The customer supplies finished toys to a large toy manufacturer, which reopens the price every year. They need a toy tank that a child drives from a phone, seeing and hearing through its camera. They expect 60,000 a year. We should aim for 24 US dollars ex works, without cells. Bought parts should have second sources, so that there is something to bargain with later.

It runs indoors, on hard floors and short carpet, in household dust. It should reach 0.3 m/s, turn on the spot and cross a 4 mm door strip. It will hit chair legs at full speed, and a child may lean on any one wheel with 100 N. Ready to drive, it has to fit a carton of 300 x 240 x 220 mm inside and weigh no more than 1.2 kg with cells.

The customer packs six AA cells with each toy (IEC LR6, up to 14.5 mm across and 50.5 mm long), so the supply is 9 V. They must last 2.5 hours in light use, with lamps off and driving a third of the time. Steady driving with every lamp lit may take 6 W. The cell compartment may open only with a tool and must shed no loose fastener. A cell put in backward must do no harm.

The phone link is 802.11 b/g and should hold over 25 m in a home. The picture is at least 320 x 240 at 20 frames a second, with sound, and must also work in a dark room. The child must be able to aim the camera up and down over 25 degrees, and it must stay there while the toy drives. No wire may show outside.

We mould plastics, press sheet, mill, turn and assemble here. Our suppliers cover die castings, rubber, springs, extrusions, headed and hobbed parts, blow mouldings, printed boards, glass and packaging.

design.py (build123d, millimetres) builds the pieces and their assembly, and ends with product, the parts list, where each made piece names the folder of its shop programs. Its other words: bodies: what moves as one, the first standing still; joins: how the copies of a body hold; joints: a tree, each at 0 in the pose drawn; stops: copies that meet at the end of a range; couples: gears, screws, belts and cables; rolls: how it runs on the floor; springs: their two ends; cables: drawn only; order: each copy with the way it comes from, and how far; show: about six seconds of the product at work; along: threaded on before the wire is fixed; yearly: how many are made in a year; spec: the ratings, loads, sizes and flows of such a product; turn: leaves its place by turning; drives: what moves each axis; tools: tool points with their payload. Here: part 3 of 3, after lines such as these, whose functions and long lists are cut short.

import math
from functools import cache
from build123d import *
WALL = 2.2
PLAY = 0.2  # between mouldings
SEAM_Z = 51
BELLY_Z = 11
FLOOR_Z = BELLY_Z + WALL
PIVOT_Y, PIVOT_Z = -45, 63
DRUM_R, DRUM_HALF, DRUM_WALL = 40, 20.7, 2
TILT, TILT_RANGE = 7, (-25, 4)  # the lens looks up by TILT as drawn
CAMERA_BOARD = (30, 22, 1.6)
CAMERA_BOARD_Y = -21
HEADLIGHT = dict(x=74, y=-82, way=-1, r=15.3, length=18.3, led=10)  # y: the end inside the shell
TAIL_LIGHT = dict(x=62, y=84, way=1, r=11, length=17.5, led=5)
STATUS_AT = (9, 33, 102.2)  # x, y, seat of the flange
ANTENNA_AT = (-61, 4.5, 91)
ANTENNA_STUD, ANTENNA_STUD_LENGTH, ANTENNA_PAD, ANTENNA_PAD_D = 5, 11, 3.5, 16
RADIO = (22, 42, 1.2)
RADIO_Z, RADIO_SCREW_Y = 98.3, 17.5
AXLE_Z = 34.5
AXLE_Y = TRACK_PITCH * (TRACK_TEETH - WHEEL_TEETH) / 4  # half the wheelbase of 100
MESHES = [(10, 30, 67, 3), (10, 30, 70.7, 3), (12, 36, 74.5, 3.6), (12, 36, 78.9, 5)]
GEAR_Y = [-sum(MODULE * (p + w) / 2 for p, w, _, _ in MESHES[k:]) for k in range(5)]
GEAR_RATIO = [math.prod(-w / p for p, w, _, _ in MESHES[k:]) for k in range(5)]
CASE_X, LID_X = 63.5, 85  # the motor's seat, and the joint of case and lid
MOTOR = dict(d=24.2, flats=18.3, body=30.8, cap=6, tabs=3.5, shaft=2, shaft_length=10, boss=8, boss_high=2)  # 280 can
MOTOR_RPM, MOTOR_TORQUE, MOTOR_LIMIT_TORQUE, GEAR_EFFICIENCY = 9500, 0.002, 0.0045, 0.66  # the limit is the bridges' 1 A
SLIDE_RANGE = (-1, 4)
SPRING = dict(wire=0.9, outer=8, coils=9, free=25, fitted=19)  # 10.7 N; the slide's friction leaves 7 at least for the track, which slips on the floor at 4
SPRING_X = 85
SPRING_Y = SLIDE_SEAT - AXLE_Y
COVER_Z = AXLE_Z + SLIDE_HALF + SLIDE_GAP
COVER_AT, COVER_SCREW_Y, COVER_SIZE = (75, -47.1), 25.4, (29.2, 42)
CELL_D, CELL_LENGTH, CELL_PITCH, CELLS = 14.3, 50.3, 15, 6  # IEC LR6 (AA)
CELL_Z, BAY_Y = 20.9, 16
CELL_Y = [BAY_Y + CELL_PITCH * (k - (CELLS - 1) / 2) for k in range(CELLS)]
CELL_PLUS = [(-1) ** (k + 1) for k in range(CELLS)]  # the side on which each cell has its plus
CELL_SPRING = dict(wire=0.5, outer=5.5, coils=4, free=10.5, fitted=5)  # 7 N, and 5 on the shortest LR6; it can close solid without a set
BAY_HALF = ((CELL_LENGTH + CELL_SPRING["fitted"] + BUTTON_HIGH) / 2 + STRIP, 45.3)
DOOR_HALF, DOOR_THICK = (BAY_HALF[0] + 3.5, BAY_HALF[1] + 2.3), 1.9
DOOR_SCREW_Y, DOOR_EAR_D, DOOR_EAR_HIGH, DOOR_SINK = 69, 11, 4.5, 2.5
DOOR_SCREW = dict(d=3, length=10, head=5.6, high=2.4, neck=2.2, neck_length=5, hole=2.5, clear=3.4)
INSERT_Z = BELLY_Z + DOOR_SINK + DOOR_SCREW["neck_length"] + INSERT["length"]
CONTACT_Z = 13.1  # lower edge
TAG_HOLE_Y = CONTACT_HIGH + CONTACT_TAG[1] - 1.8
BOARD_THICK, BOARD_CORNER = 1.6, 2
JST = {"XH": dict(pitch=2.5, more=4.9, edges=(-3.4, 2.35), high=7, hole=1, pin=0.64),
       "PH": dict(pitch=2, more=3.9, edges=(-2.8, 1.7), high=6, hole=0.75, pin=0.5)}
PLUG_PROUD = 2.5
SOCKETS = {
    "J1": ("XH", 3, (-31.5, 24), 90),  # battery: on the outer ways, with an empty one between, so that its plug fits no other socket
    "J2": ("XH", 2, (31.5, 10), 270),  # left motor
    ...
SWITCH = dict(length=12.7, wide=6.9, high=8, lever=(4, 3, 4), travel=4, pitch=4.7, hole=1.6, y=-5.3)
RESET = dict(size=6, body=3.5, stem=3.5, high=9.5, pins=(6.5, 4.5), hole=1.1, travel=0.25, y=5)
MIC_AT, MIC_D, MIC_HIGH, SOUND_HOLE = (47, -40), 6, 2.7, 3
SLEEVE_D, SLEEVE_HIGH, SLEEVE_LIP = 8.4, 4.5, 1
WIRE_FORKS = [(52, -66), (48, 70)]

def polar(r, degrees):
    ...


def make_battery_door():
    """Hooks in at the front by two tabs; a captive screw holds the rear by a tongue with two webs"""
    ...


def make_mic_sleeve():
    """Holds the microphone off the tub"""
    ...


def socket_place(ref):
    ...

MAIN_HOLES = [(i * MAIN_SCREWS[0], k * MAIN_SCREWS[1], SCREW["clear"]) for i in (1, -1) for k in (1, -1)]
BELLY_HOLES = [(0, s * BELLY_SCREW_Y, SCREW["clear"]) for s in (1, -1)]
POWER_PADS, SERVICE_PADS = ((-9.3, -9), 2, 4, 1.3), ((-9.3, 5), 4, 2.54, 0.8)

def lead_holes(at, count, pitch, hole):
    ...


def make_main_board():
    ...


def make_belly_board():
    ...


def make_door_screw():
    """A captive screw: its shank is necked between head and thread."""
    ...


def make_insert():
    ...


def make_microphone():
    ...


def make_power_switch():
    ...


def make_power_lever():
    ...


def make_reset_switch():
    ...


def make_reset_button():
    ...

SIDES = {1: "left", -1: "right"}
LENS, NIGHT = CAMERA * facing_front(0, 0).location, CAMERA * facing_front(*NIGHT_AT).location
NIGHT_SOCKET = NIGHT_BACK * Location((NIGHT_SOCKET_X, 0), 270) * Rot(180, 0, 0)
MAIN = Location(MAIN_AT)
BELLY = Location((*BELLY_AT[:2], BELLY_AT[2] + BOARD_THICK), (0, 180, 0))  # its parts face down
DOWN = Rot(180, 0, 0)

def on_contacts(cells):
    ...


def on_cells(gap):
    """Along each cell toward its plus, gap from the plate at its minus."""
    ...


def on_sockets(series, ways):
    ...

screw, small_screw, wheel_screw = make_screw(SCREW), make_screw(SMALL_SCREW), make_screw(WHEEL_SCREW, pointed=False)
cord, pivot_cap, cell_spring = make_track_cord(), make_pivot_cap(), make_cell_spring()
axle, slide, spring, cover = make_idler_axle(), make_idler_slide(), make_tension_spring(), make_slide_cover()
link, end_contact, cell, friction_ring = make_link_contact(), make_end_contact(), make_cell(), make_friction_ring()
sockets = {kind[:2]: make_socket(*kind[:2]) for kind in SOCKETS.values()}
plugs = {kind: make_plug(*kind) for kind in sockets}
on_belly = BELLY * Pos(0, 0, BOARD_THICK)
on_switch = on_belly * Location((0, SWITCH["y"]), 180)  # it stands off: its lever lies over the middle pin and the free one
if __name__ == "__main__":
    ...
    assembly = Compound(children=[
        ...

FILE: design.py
        *[Location((s * SPRING_X, SPRING_Y, AXLE_Z), (-90, 0, 0)) * spring for s in SIDES],  # Tension spring
        *[Location((s * COVER_AT[0], COVER_AT[1], COVER_Z), 90 - 90 * s) * cover for s in SIDES],  # Slide cover
        *[Pos(s * COVER_AT[0], COVER_AT[1] + k * COVER_SCREW_Y, COVER_Z + WALL) * screw for s in SIDES for k in (1, -1)],  # Cover screw
        Pos(0, BAY_Y, BELLY_Z) * make_battery_door(),  # Battery door-1
        Pos(0, DOOR_SCREW_Y, BELLY_Z + DOOR_SINK) * DOWN * make_door_screw(),  # Door screw-1
        Pos(0, DOOR_SCREW_Y, INSERT_Z) * make_insert(),  # Door insert-1
        *[place * link for place in on_contacts(2)],  # Link contact
        *[place * end_contact for place in on_contacts(1)],  # End contact
        *[place * cell_spring for place in on_cells(0)],  # Cell spring
        *[place * cell for place in on_cells(CELL_SPRING["fitted"])],  # Cell
        MAIN * make_main_board(),  # Main board-1
        *[MAIN * Pos(x, y, BOARD_THICK) * screw for x, y, _ in MAIN_HOLES],  # Board screw
        *[place * sockets["XH", 2] for place in on_sockets("XH", 2)],  # Socket XH2
        *[place * sockets["XH", 3] for place in on_sockets("XH", 3)],  # Socket XH3
        *[place * sockets["PH", 2] for place in on_sockets("PH", 2)],  # Socket PH2
        *[place * sockets["PH", 3] for place in on_sockets("PH", 3)],  # Socket PH3
        *[place * sockets["PH", 4] for place in on_sockets("PH", 4)],  # Socket PH4
        *[place * sockets["PH", 5] for place in on_sockets("PH", 5)],  # Socket PH5
        *[place * sockets["PH", 6] for place in on_sockets("PH", 6)],  # Socket PH6
        *[place * plugs["XH", 2] for place in on_sockets("XH", 2)],  # Plug XH2
        *[place * plugs["XH", 3] for place in on_sockets("XH", 3)],  # Plug XH3
        *[place * plugs["PH", 2] for place in on_sockets("PH", 2)],  # Plug PH2
        *[place * plugs["PH", 3] for place in on_sockets("PH", 3)],  # Plug PH3
        *[place * plugs["PH", 4] for place in on_sockets("PH", 4)],  # Plug PH4
        *[place * plugs["PH", 5] for place in on_sockets("PH", 5)],  # Plug PH5
        *[place * plugs["PH", 6] for place in on_sockets("PH", 6)],  # Plug PH6
        NIGHT_SOCKET * sockets["PH", 2],  # Socket PH2-4
        NIGHT_SOCKET * plugs["PH", 2],  # Plug PH2-4
        BELLY * make_belly_board(),  # Belly board-1
        *[BELLY * Pos(x, y) * DOWN * screw for x, y, _ in BELLY_HOLES],  # Board screw
        on_switch * make_power_switch(),  # Power switch-1
        on_switch * make_power_lever(),  # Power lever-1
        on_belly * Pos(0, RESET["y"]) * make_reset_switch(),  # Reset switch-1
        on_belly * Pos(0, RESET["y"]) * make_reset_button(),  # Reset button-1
        Pos(*MIC_AT, FLOOR_Z + 0.1) * make_mic_sleeve(),  # Microphone sleeve-1
        Pos(*MIC_AT, FLOOR_Z + 0.1 + SLEEVE_LIP + MIC_HIGH) * DOWN * make_microphone(),  # Microphone-1
    ])


def copies(piece, first, last=None):
    return [f"{piece}-{k}" for k in range(first, (last or first) + 1)]


def made(folder, material, finish):
    return {"folder": folder, "material": material, "finish": finish}


def bought(name, material, finish, grams, **more):
    return {"bought": name, "material": material, "finish": finish, "grams": grams, **more}


def put(names, way, travel):
    return {"put": [names] if isinstance(names, str) else names, "from": list(way), "travel": travel}


def spot(place, *point):
    return tuple((place * Pos(*point)).position)


def plug_top(ref, along=0):
    return spot(MAIN * socket_place(ref), along, 0, BOARD_THICK + JST[SOCKETS[ref][0]]["high"] + PLUG_PROUD)


def lead(d, colour, start, points, end, body="frame"):
    """A cable through points; it leaves along start and arrives along end. Its last point lies on body."""
    ways = [start, *(tuple((Vector(b) - Vector(a)).normalized()) for a, b in zip(points, points[2:])), end]
    return {"d": d, "finish": f"{colour} plastic",
            "through": [[body if k == len(points) - 1 else "frame", list(p), list(w)] for k, (p, w) in enumerate(zip(points, ways))]}


def slack(centre, r, z0, z1, start, end):
    """Points of a loose coil about z, from one angle to another."""
    angles = range(start, end + 1, 45)
    return [(centre[0] + polar(r, a)[0], centre[1] + polar(r, a)[1], z0 + (z1 - z0) * (a - start) / (end - start)) for a in angles]


UP, UNDER, AFT, AHEAD = (0, 0, 1), (0, 0, -1), (0, 1, 0), (0, -1, 0)
LOOK = (0, *polar(1, 180 - TILT))
BEHIND = tuple(-c for c in LOOK)
GEARS = ["Motor pinion", "First gear", "Second gear", "Third gear", "Output gear"]
SOCKET_KINDS = sorted({kind[:2] for kind in SOCKETS.values()})
PLUGGED = [f"{series}{ways}-{k + 1}" for series, ways in SOCKET_KINDS for k in range(len(on_sockets(series, ways)))]
ROOF_PLUGS = ["PH4-1", "PH5-1"]  # J5 and J6
SPRUNG_CONTACTS = copies("Link contact", 1, CELLS - 1) + ["End contact-2"]  # the plate at each cell's minus
WHEEL_PARTS = ["Wheel", "Wheel drum", "Wheel screw", "Hub cap"]
TAG_Z = CONTACT_Z + TAG_HOLE_Y
MOTOR_NAME = "small brushed DC motor 280, 6 V, 9500 rpm"
SWITCH_NAME = "slide switch SPDT, 12.7 x 6.9, 4 mm travel, lever 4"
RESET_NAME = "tactile switch 6 x 6 x 9.5, through-hole, 1.6 N"

bodies = {"frame": ["Tub-1"], "power lever": ["Power lever-1"], "reset button": ["Reset button-1"],
          "camera": ["Camera drum-1", "Camera-1", "Night lamp board-1", "Night lamp-1", "Socket PH2-4", "Plug PH2-4",
                     *copies("Camera screw", 1, 3), *copies("Friction ring", 1, 2)]}
joints = [
    {"name": "camera tilt", "type": "hinge", "on": "frame", "moves": "camera", "at": [0, PIVOT_Y, PIVOT_Z], "axis": [-1, 0, 0], "range": list(TILT_RANGE),
     "holds_by": ["Friction ring-1", "Nose cup-1"]},
    {"name": "power", "type": "slide", "on": "frame", "moves": "power lever", "at": spot(BELLY, 0, SWITCH["y"], 6), "axis": [1, 0, 0], "range": [0, SWITCH["travel"]]},
    {"name": "reset", "type": "slide", "on": "frame", "moves": "reset button", "at": spot(BELLY, 0, RESET["y"], 6), "axis": [0, 0, 1], "range": [0, RESET["travel"]]},
]
stops = [{"joint": "camera tilt", "at": at, "between": ["Camera drum-1", shell]} for at, shell in zip(TILT_RANGE, ("Tub-1", "Upper shell-1"))]
joins = [["Night lamp-1", "Night lamp board-1", "solder"], ["Power switch-1", "Belly board-1", "solder"], ["Reset switch-1", "Belly board-1", "solder"],
         ["Socket PH2-4", "Night lamp board-1", "solder"], ["Plug PH2-4", "Socket PH2-4", "press"],
         ["Microphone-1", "Microphone sleeve-1", "press"], ["Microphone sleeve-1", "Tub-1", "press"]]
# A plug latches on two ridges of its header and grips the pins with its crimped contacts
joins += [join for name in PLUGGED for join in ([f"Socket {name}", "Main board-1", "solder"], [f"Plug {name}", f"Socket {name}", "press"])]
joins += [join for k in range(1, 5) for join in ([f"Wheel drum-{k}", f"Wheel-{k}", "glue"], [f"Hub cap-{k}", f"Wheel-{k}", "press"])]
joins += [[part, "Tub-1", "press"] for part in ["Door insert-1", "End contact-1", *SPRUNG_CONTACTS]]
joins += [[f"Cell spring-{k}", plate, "solder"] for k, plate in enumerate(SPRUNG_CONTACTS, 1)]
springs = [{"copy": f"Cell spring-{k}", "from": ["frame", spot(place, 0, 0, 0)], "to": ["frame", spot(place, 0, 0, CELL_SPRING["fitted"])]} for k, place in enumerate(on_cells(0), 1)]
contact_steps = [step for k, (plate, s) in enumerate(zip(SPRUNG_CONTACTS, CELL_PLUS), 1) for step in (
    {"group": f"contact {k}", "steps": [{"put": [plate]}, put(f"Cell spring-{k}", (s, 0, 0), 8)]}, put(f"@contact {k}", UNDER, 30))]
couples, drives, drive_steps, idler_steps, lamp_steps, wheel_steps, side_cables = [], [], [], [], [], [], []
for n, (s, side) in enumerate(SIDES.items(), 1):
    out, inward = (s, 0, 0), (-s, 0, 0)
    shafts = [f"{side} {name}" for name in ("rotor", "first gear", "second gear", "third gear", "drive")]
    pins = copies("Gear pin", 3 * n - 2, 3 * n)
    bodies |= {shaft_name: [f"{gear}-{n}"] for shaft_name, gear in zip(shafts, GEARS)}
    bodies[f"{side} rotor"] += [f"Motor shaft-{n}"]
    bodies[f"{side} drive"] += [f"{part}-{n}" for part in WHEEL_PARTS + ["Drive shaft", "Shaft clip"]]
    bodies[f"{side} slide"] = [f"Idler slide-{n}", f"Inner bush-{n + 2}"]
    bodies[f"{side} idler"] = [f"{part}-{n + 2}" for part in WHEEL_PARTS] + [f"Idler axle-{n}", f"Axle clip-{n}"]
    joints += [{"name": name, "type": "hinge", "on": "frame", "moves": name, "at": [s * x, AXLE_Y + y, AXLE_Z], "axis": [1, 0, 0]}
               for name, y, x in zip(shafts, GEAR_Y, [CASE_X] + [mesh[2] + mesh[3] for mesh in MESHES])][::-1]
    joints += [{"name": f"{side} tension", "type": "slide", "on": "frame", "moves": f"{side} slide", "at": [s * SPRING_X, -AXLE_Y, AXLE_Z], "axis": [0, 1, 0],
                "range": list(SLIDE_RANGE), "holds_by": [f"Wheel-{n + 2}", f"Track-{n}"]},
               {"name": f"{side} idler", "type": "hinge", "on": f"{side} slide", "moves": f"{side} idler", "at": [s * SPRING_X, -AXLE_Y, AXLE_Z], "axis": [1, 0, 0]}]
    stops += [{"joint": f"{side} tension", "at": at, "between": [f"Idler slide-{n}", "Tub-1"]} for at in SLIDE_RANGE]
    couples += [{"follows": shafts[k], "drive": shafts[k + 1], "ratio": -MESHES[k][1] / MESHES[k][0], "between": [f"{GEARS[k]}-{n}", f"{GEARS[k + 1]}-{n}"]} for k in (3, 2, 1, 0)]
    couples += [{"follows": f"{side} idler", "drive": f"{side} drive", "between": [f"Wheel-{n + 2}", f"Wheel-{n}"], "belt": f"Track-{n}"}]
    drives += [{"joint": f"{side} drive", "by": [f"Motor-{n}", f"Motor shaft-{n}"], "rated": round(MOTOR_TORQUE * GEAR_RATIO[0] * GEAR_EFFICIENCY, 2),
                "peak": round(MOTOR_LIMIT_TORQUE * GEAR_RATIO[0] * GEAR_EFFICIENCY, 2), "speed": round(6 * MOTOR_RPM / GEAR_RATIO[0])}]
    springs += [{"copy": f"Tension spring-{n}", "from": [f"{side} slide", [s * SPRING_X, SPRING_Y, AXLE_Z]], "to": ["frame", [s * SPRING_X, SPRING_Y + SPRING["fitted"], AXLE_Z]]}]
    # Only the pinion hangs on its fit. The output gear drives by its flats; pins and bushes are shut in at both ends.
    joins += [[f"Motor pinion-{n}", f"Motor shaft-{n}", "press"], [f"Output gear-{n}", f"Drive shaft-{n}", "press"], [f"Outer bush-{n}", f"Gear lid-{n}", "press"],
              [f"Inner bush-{n}", f"Gear case-{n}", "press"], [f"Inner bush-{n + 2}", f"Idler slide-{n}", "press"],
              [f"Shaft clip-{n}", f"Drive shaft-{n}", "snap"], [f"Axle clip-{n}", f"Idler axle-{n}", "snap"],
              [f"Headlight-{n}", f"Headlight bezel-{n}", "glue"], [f"Tail lamp-{n}", f"Tail lens-{n}", "glue"], [f"Status lamp-{n}", "Upper shell-1", "glue"],
              [f"Track-{n}", f"Track cord-{n}", "overmould"], *([pin, f"Gear case-{n}", "press"] for pin in pins)]
    drive_steps += [
        {"group": f"{side} motor", "steps": [{"put": [f"Motor-{n}", f"Motor shaft-{n}"]}, put(f"Motor pinion-{n}", out, 12)]},
        {"group": f"{side} lid", "steps": [{"put": [f"Gear lid-{n}"]}, put(f"Outer bush-{n}", out, 10), put(f"Drive shaft-{n}", out, 45), put(f"Output gear-{n}", inward, 30)]},
        {"group": f"{side} gearbox", "steps": [
            {"put": [f"Gear case-{n}"]}, put(f"Inner bush-{n}", inward, 15), put(pins, out, 25), put(f"@{side} motor", inward, 30),
            *(put(f"{gear}-{n}", out, 25) for gear in GEARS[1:4]), put(f"@{side} lid", out, 35),
            put(copies("Lid screw", 3 * n - 2, 3 * n), out, 15), put(f"Shaft clip-{n}", UP, 20)]},
        put(f"@{side} gearbox", UP, 60), put(copies("Gearbox screw", 2 * n - 1, 2 * n), UP, 45)]
    idler_steps += [
        {"group": f"{side} idler", "steps": [{"put": [f"Idler slide-{n}"]}, put(f"Inner bush-{n + 2}", inward, 10), put(f"Idler axle-{n}", out, 50),
                                             put(f"Axle clip-{n}", UP, 15), put(f"Tension spring-{n}", AFT, 25)]},
        put(f"@{side} idler", UP, 50),  # the spring rides on the slide's tongue, and the tub's ramp squeezes it on the way down
        put(f"Slide cover-{n}", UP, 40), put(copies("Cover screw", 2 * n - 1, 2 * n), UP, 40)]
    lamp_steps += [
        {"group": f"{side} headlight", "steps": [{"put": [f"Headlight bezel-{n}"]}, put(f"Headlight-{n}", AFT, 20)]}, put(f"@{side} headlight", UP, 45),
        {"group": f"{side} tail lamp", "steps": [{"put": [f"Tail lens-{n}"]}, put(f"Tail lamp-{n}", AHEAD, 20)]}, put(f"@{side} tail lamp", UP, 45)]
    # Both wheels go into the track before they get their inner flanges, and the set is pushed onto both hexagons.
    screws, caps = ([f"{part}-{k}" for k in (n, n + 2)] for part in WHEEL_PARTS[2:])
    wheel_steps += [
        {"group": f"{side} track", "steps": [{"put": [f"Track cord-{n}"]}, put(f"Track-{n}", out, 15),  # moulded over it
                                             put([f"Wheel-{n}", f"Wheel-{n + 2}"], out, 25), put([f"Wheel drum-{n}", f"Wheel drum-{n + 2}"], inward, 20)]},
        put(f"@{side} track", out, 40), put(screws, out, 30), put(caps, out, 10)]
    motor_plug, terminal_x = "J2" if s > 0 else "J3", s * (CASE_X - MOTOR["body"] - MOTOR["tabs"] + 0.7)
    rear_tag, front_tag = (AXLE_Y + GEAR_Y[0] + k * 0.33 * MOTOR["d"] for k in (1, -1))
    side_cables += [
        lead(1.3, "red", UP, [plug_top(motor_plug, 1.25 * s), (s * 40, 25, 66), (s * 50, 25, 55), (s * 40, 22, 41), (s * 31, 14, 35), (terminal_x, rear_tag + 0.2, AXLE_Z)], AHEAD),
        lead(1.3, "black", UP, [plug_top(motor_plug, -1.25 * s), (s * 41, 29, 66), (s * 46, 28, 55), (s * 39, 25, 41), (s * 25, 14, 36), (s * 20, -2, 35),
                                (s * 24, -9, 35), (terminal_x - 0.7 * s, front_tag, AXLE_Z)], out),
        lead(2, "white", UP, [plug_top("J7" if s > 0 else "J8"), (s * 38, -20, 68), (s * 48, -35, 56), (s * 50, -54, 34), (s * WIRE_FORKS[0][0], WIRE_FORKS[0][1], 28),
                              (s * 51, -76, 32), (s * 50, -77, 42), (s * 55, -70, 50), (s * 66, -68, 51), (s * 72, -71, 51), (s * HEADLIGHT["x"], HEADLIGHT["y"] + 4, SEAM_Z)], AHEAD),
        lead(2, "red", UP, [plug_top("J9", 1.5 * s), (s * 13, 54, 68), (s * 34, 60, 56), (s * 43, 55, 36), (s * WIRE_FORKS[1][0], WIRE_FORKS[1][1], 28),
                            (s * 55, 77, 32), (s * 60, 77, 46), (s * TAIL_LIGHT["x"], TAIL_LIGHT["y"] + 2, SEAM_Z)], AFT)]

# Supply: six AA cells, 9 V (7.2 V if rechargeable), 2.4 A at most. The slide switch, a resettable fuse and a MOSFET against reversed cells lie in the
#   plus lead. There is no stop button: the switch cuts both drives, and the processor stops them half a second after the last command.
# 9 V, J1: the two bridges of a DRV8833 (2.7 to 10.8 V), each limited to 1 A, drive the motors through J2 and J3 at 6 V mean, and on until the
#   cells are flat. No brakes, no encoders.
# 5 V, 2 A, from an AP63205: camera (USB, J4), radio (USB, J5), and through one MOSFET each the headlights (J7, J8, 20 mA each),
#   the tail lamps (J9, 15 mA each), the night lamp (J4, 38 mA) and the link lamp (J6, 5 mA; the power lamp beside it is always on).
# 3.3 V, 0.3 A, from an AMS1117: processor, SDRAM, flash, microphone (J10, behind an RC filter), reset button and service port (J11).
# Video: the camera compresses. Its 25 MJPEG frames a second are 0.3 MB/s, a third of a full-speed USB port, and the processor only passes them on.
# The leads to the radio (255 mm) and the status lamps (185 mm and more) lie in loose coils: they reach the upper shell when it lies on its back behind the tub.
cables = side_cables + [
    lead(1.5, "red", (-1, 0, 0), [(-BAY_HALF[0], CELL_Y[0], TAG_Z), (-34, -25, 35), (-37, -38, 36), (-38, -46, 32), spot(BELLY, *lead_holes(*POWER_PADS)[0][:2], 0)], UNDER),
    lead(1.5, "red", UP, [spot(BELLY, *lead_holes(*POWER_PADS)[1][:2], 0), (-41, -40, 38), (-46, -22, 48), (-48, 10, 52), (-46, 34, 60), (-38, 39.5, 65), plug_top("J1", -2.5)], UNDER),
    lead(1.5, "black", (-1, 0, 0), [(-BAY_HALF[0], CELL_Y[-1], TAG_Z), (-38, 52, 37), (-45, 47, 49), (-45, 44, 61), (-37, 43, 65), plug_top("J1", 2.5)], UNDER),
    lead(2.4, "grey", UP, [spot(BELLY, *SERVICE_PADS[0], 0), (-40, -30, 40), (-42, -20, 58), (-38, -5, 68), plug_top("J11")], UNDER),
    lead(1.8, "grey", UP, [(*MIC_AT, FLOOR_Z + SLEEVE_LIP + MIC_HIGH + 2.1), (46, -37, 36), (45, -20, 54), (39, -9, 67), plug_top("J10")], UNDER),
    lead(2.8, "black", UP, [plug_top("J4", 2), (-3, -23, 67), (-4, -36, 70), (-1, -50, 60), spot(LENS, 0, -6, -CAMERA_BOARD_Y - CAMERA_BOARD[2] - 4)], LOOK, "camera"),
    *(lead(1.2, colour, UP, [plug_top("J4", -4 - k), (6 + k, -21, 72), (10 + k, -30, 83), (13 + k, -44, 85 - k), spot(NIGHT_SOCKET, k, 0, JST["PH"]["high"] + PLUG_PROUD)], LOOK, "camera")
      for k, colour in ((-1, "red"), (1, "black"))),
    lead(2.6, "blue", UP, [plug_top("J5"), (29, 15, 66), (17, 20, 71), *slack((0, 4), 18, 70, 76, 90, 630), (10, -10, 74), (13, 0, 75), (9, 8, 81),
                           (5, 10, RADIO_Z - RADIO[2] - 6)], UP),
    *(lead(1.6, "green", UP, [plug_top("J6", 3 * s), *way, (s * STATUS_AT[0], STATUS_AT[1], STATUS_AT[2] - 5)], UP)
      for s, way in ((1, [(29, 42, 67), (20, 49, 73), *slack((0, 43), 15, 75, 84, 90, 630), (7, 29, 88)]),
                     (-1, [(29, 45, 66), (20, 52, 71), *slack((0, 43), 15, 72, 80, 90, 540), (-9, 35, 85)]))),
    lead(1.2, "grey", UNDER, [(-7, 10, RADIO_Z - RADIO[2] - 2.4), (-14, 10, 86), (-35, 8, 74), (-55, 5, 72), (*ANTENNA_AT[:2], ANTENNA_AT[2] - ANTENNA_STUD_LENGTH)], UP),
]

product = {
    "name": "Wi-Fi camera tank",
    "yearly": 60000,
    "pieces": {
        "Tub": made("tub", "ABS", "#f3eff2 plastic"),
        "Upper shell": made("upper_shell", "ABS", "#f3eff2 plastic"),
        "Battery door": made("battery_door", "ABS", "#f3eff2 plastic"),
        "Nose cup": made("nose_cup", "ABS", "black plastic"),
        "Camera drum": made("camera_drum", "ABS", "black plastic"),
        "Pivot cap": made("pivot_cap", "ABS", "black plastic"),
        "Headlight bezel": made("headlight_bezel", "ABS", "black plastic"),
        "Tail lens": made("tail_lens", "PC", "#c81e14 plastic"),
        "Wheel": made("wheel", "ABS", "black plastic"),
        "Wheel drum": made("wheel_drum", "ABS", "black plastic"),
        "Hub cap": made("hub_cap", "TPE", "#f0dc28 plastic"),
        "Track": made("track", "rubber NR", "black rubber"),
        "Gear case": made("gear_case", "ABS", "dark grey plastic"),
        "Gear lid": made("gear_lid", "ABS", "dark grey plastic"),
        "Motor pinion": made("motor_pinion", "brass C360", "brass"),
        "First gear": made("first_gear", "acetal (POM)", "white plastic"),
        "Second gear": made("second_gear", "PA6", "#e6d9a8 plastic"),
        "Third gear": made("third_gear", "acetal (POM)", "white plastic"),
        "Output gear": made("output_gear", "PA6", "#e6d9a8 plastic"),
        "Drive shaft": made("drive_shaft", "cold-heading steel C10C", "nickel"),
        "Idler axle": made("idler_axle", "cold-heading steel C10C", "nickel"),
        "Idler slide": made("idler_slide", "acetal (POM)", "white plastic"),
        "Slide cover": made("slide_cover", "ABS", "dark grey plastic"),
        "Tension spring": made("tension_spring", "stainless steel 304", "stainless steel"),
        "Link contact": made("link_contact", "steel DC01", "nickel"),
        "End contact": made("end_contact", "steel DC01", "nickel"),
        "Cell spring": made("cell_spring", "spring steel", "nickel"),
        "Microphone sleeve": made("microphone_sleeve", "silicone", "black rubber"),
        "Main board": made("main_board", "FR4", "green"),
        "Belly board": made("belly_board", "FR4", "green"),
        "Night lamp board": made("night_lamp_board", "FR4", "black"),
        "Motor": bought(MOTOR_NAME, "steel", "zinc steel", 41.5),
        "Motor shaft": bought(MOTOR_NAME, "steel", "steel", 0.3),
        "Outer bush": bought("flanged sintered bush 5 x 9 x 8, flange 13 x 2", "sintered bronze", "bronze", 3.2),
        "Inner bush": bought("flanged sintered bush 3 x 6 x 4, flange 9 x 1.5", "sintered bronze", "bronze", 0.9),
        "Gear pin": {"bought": "ISO2338 2x22"},
        "Shaft clip": {"bought": "DIN6799 2.3"},
        "Axle clip": {"bought": "DIN6799 2.3"},
        "Friction ring": {"bought": "ORING 10x2"},
        "Track cord": bought("endless polyester cord tape, open weave, 8 x 0.3, 408 round", "polyester fabric", "black fabric", 0.7),
        **{f"{name} screw": {"bought": "TAPPING 2.6x8"} for name in ("Shell", "Radio", "Lid", "Gearbox", "Cover", "Pivot", "Nose", "Board")},
        "Door screw": bought("captive pan head screw M3 x 10, cross recess, necked 2.2 x 5", "steel", "zinc steel", 0.8,
                             threads=[{"male": True, "d": DOOR_SCREW["d"], "pitch": 0.5, "from": [0, 0, -DOOR_SCREW["neck_length"]], "to": [0, 0, -DOOR_SCREW["length"]]}]),
        "Door insert": {"bought": "INSERT M3x4"},
        "Camera screw": {"bought": "TAPPING 2.2x6.5"},
        "Wheel screw": {"bought": "ISO7045 M2.5x6"},  # with a locking patch
        "Antenna nut": {"bought": "ISO7040 M5"},
        "Cell": {"bought": "CELL AA", "grams": 23},  # alkaline
        "Camera": bought("USB board camera 0.3 megapixel, MJPEG 320 x 240 at 25 frames a second, with M12 lens, 5 V 0.5 W", "FR4 and plastic", "#26262b plastic", 7),
        "Radio module": bought("USB Wi-Fi module 802.11 b/g, 5 V 1 W", "FR4 and tinplate", "#1c4f9c plastic", 5),
        "Antenna": bought("soft 2.4 GHz rod antenna, 105 long, bends flat and springs back, M5 stud, with coaxial lead", "TPE on a brass foot", "#24242c plastic", 9,
                          threads=[{"male": True, "d": ANTENNA_STUD, "pitch": 0.8, "from": [0, 0, 0], "to": [0, 0, -ANTENNA_STUD_LENGTH]}]),
        "Headlight": bought("white LED 10 mm, 3.1 V 20 mA", "epoxy", "clear", 1.5),
        "Night lamp": bought("infrared LED 8 mm, 850 nm, 1.5 V 50 mA", "epoxy", "clear", 0.8),
        "Tail lamp": bought("red LED 5 mm, 2 V 20 mA", "epoxy", "red plastic", 0.3),
        "Status lamp": bought("green LED 3 mm, 2.1 V 5 mA", "epoxy", "clear", 0.15),
        "Microphone": bought("electret microphone, 6 mm can with two pins, 2 V 0.5 mA", "aluminium", "aluminium", 0.26),
        "Power switch": bought(SWITCH_NAME, "zinc steel", "zinc steel", 1.54),
        "Power lever": bought(SWITCH_NAME, "pom", "black plastic", 0.3),
        "Reset switch": bought(RESET_NAME, "pa6", "black plastic", 0.25),
        "Reset button": bought(RESET_NAME, "pom", "grey plastic", 0.09),
        **{f"Socket {series}{ways}": bought(f"JST {series} header, {ways} ways", "PA66", "white plastic", 0.12 * ways) for series, ways in SOCKET_KINDS},
        **{f"Plug {series}{ways}": bought(f"JST {series} crimp plug, {ways} ways", "PA66", "#e8e2cc plastic", 0.1 * ways) for series, ways in SOCKET_KINDS},
    },
    "bodies": bodies,
    "joins": joins,
    "joints": joints,
    "stops": stops,
    "couples": couples,
    "drives": drives,
    "springs": springs,
    "rolls": {"along": list(AHEAD), "wheels": [[f"{side} {end}", f"Wheel-{n + k}"] for n, side in enumerate(SIDES.values(), 1) for end, k in (("drive", 0), ("idler", 2))],
              "driven_by": "left drive"},
    "tools": [{"on": "Camera-1", "at": spot(LENS, 0, 0, DRUM_R), "payload_kg": 0}],
    "cables": cables,

    "order": [
        {"put": ["Tub-1"]},
        put("Door insert-1", UP, 50), put("End contact-1", UNDER, 30), *contact_steps,  # the plates' barbs bite into the bay's ribs
        {"group": "belly board", "steps": [{"put": ["Belly board-1"]}, put(["Power switch-1", "Power lever-1"], UNDER, 10), put(["Reset switch-1", "Reset button-1"], UNDER, 10)]},
        put("@belly board", UP, 65), put(copies("Board screw", 5, 6), UP, 55),
        {"group": "microphone", "steps": [{"put": ["Microphone sleeve-1"]}, put("Microphone-1", UP, 10)]}, put("@microphone", UP, 60),
        *drive_steps, *idler_steps,
        {"group": "main board", "steps": [{"put": ["Main board-1"]}, put([f"Socket {name}" for name in PLUGGED], UP, 10)]},
        put("@main board", UP, 35), put(copies("Board screw", 1, 4), UP, 35),
        {"group": "night lamp", "steps": [{"put": ["Night lamp board-1"]}, put("Night lamp-1", LOOK, 10), put("Socket PH2-4", BEHIND, 10), put("Plug PH2-4", BEHIND, 15)]},
        {"group": "camera", "steps": [{"put": ["Camera drum-1"]}, put("@night lamp", BEHIND, 50), put("Camera screw-3", BEHIND, 40), put("Camera-1", BEHIND, 45),
                                      put(copies("Camera screw", 1, 2), BEHIND, 35), put("Friction ring-1", (1, 0, 0), 8), put("Friction ring-2", (-1, 0, 0), 8)]},
        {"group": "nose", "steps": [{"put": ["Nose cup-1"]}, put("@camera", AFT, 55), put(copies("Pivot cap", 1, 2), AFT, 15), put(copies("Pivot screw", 1, 4), AFT, 25)]},
        put("@nose", UP, 60), put(copies("Nose screw", 1, 2), UP, 40), *lamp_steps,
        put([f"Plug {name}" for name in PLUGGED if name not in ROOF_PLUGS], UP, 20),
        {"group": "top", "steps": [{"put": ["Upper shell-1"]}, put("Antenna-1", UP, 15), put("Antenna nut-1", UNDER, 50), put(copies("Status lamp", 1, 2), UNDER, 70),
                                   put("Radio module-1", UNDER, 65), put(copies("Radio screw", 1, 2), UNDER, 70)]},
        put([f"Plug {name}" for name in ROOF_PLUGS], UP, 20),  # while the upper shell lies behind the tub
        put("@top", UP, 70), put(copies("Shell screw", 1, 8), UNDER, 70),
        *wheel_steps,
        put(copies("Cell", 1, CELLS), UNDER, 25),  # each goes in minus end first and is tipped down
        {"put": ["Battery door-1"], "turn": {"at": [0, BAY_Y - DOOR_HALF[1] + PLAY, BELLY_Z], "axis": [-1, 0, 0], "angle": 12}, "path": [[0, *polar(5, -12)], [0, 0, -20]]},
        put("Door screw-1", UNDER, 15),
    ],
    "show": [
        {"move": {"power": SWITCH["travel"]}, "seconds": 0.4}, {"light": True, "seconds": 0.5},
        {"move": {"left drive": 360, "right drive": 360}, "seconds": 1.3},
        {"move": {"camera tilt": TILT_RANGE[0] + 3}, "seconds": 0.8},
        {"move": {"left drive": 540, "right drive": 540}, "seconds": 0.8},
        {"move": {"camera tilt": 0}, "seconds": 0.6},
        {"move": {"left drive": 0, "right drive": 0}, "seconds": 1.6},
    ],
    # Power: 6 W is steady driving with all lamps on (motors 2.4, camera, radio and processor 2.7, lamps 0.7), for 75 minutes on the cells' 7.5 Wh.
    "spec": {"size": [265, 215, None], "grams": 1040, "volts": 9, "watts": 6, "run_hours": 2.5,
             "loads": [{"joint": drive["joint"], "newton_metres": drive["peak"]} for drive in drives]},  # a wheel that is held while its motor pushes
}
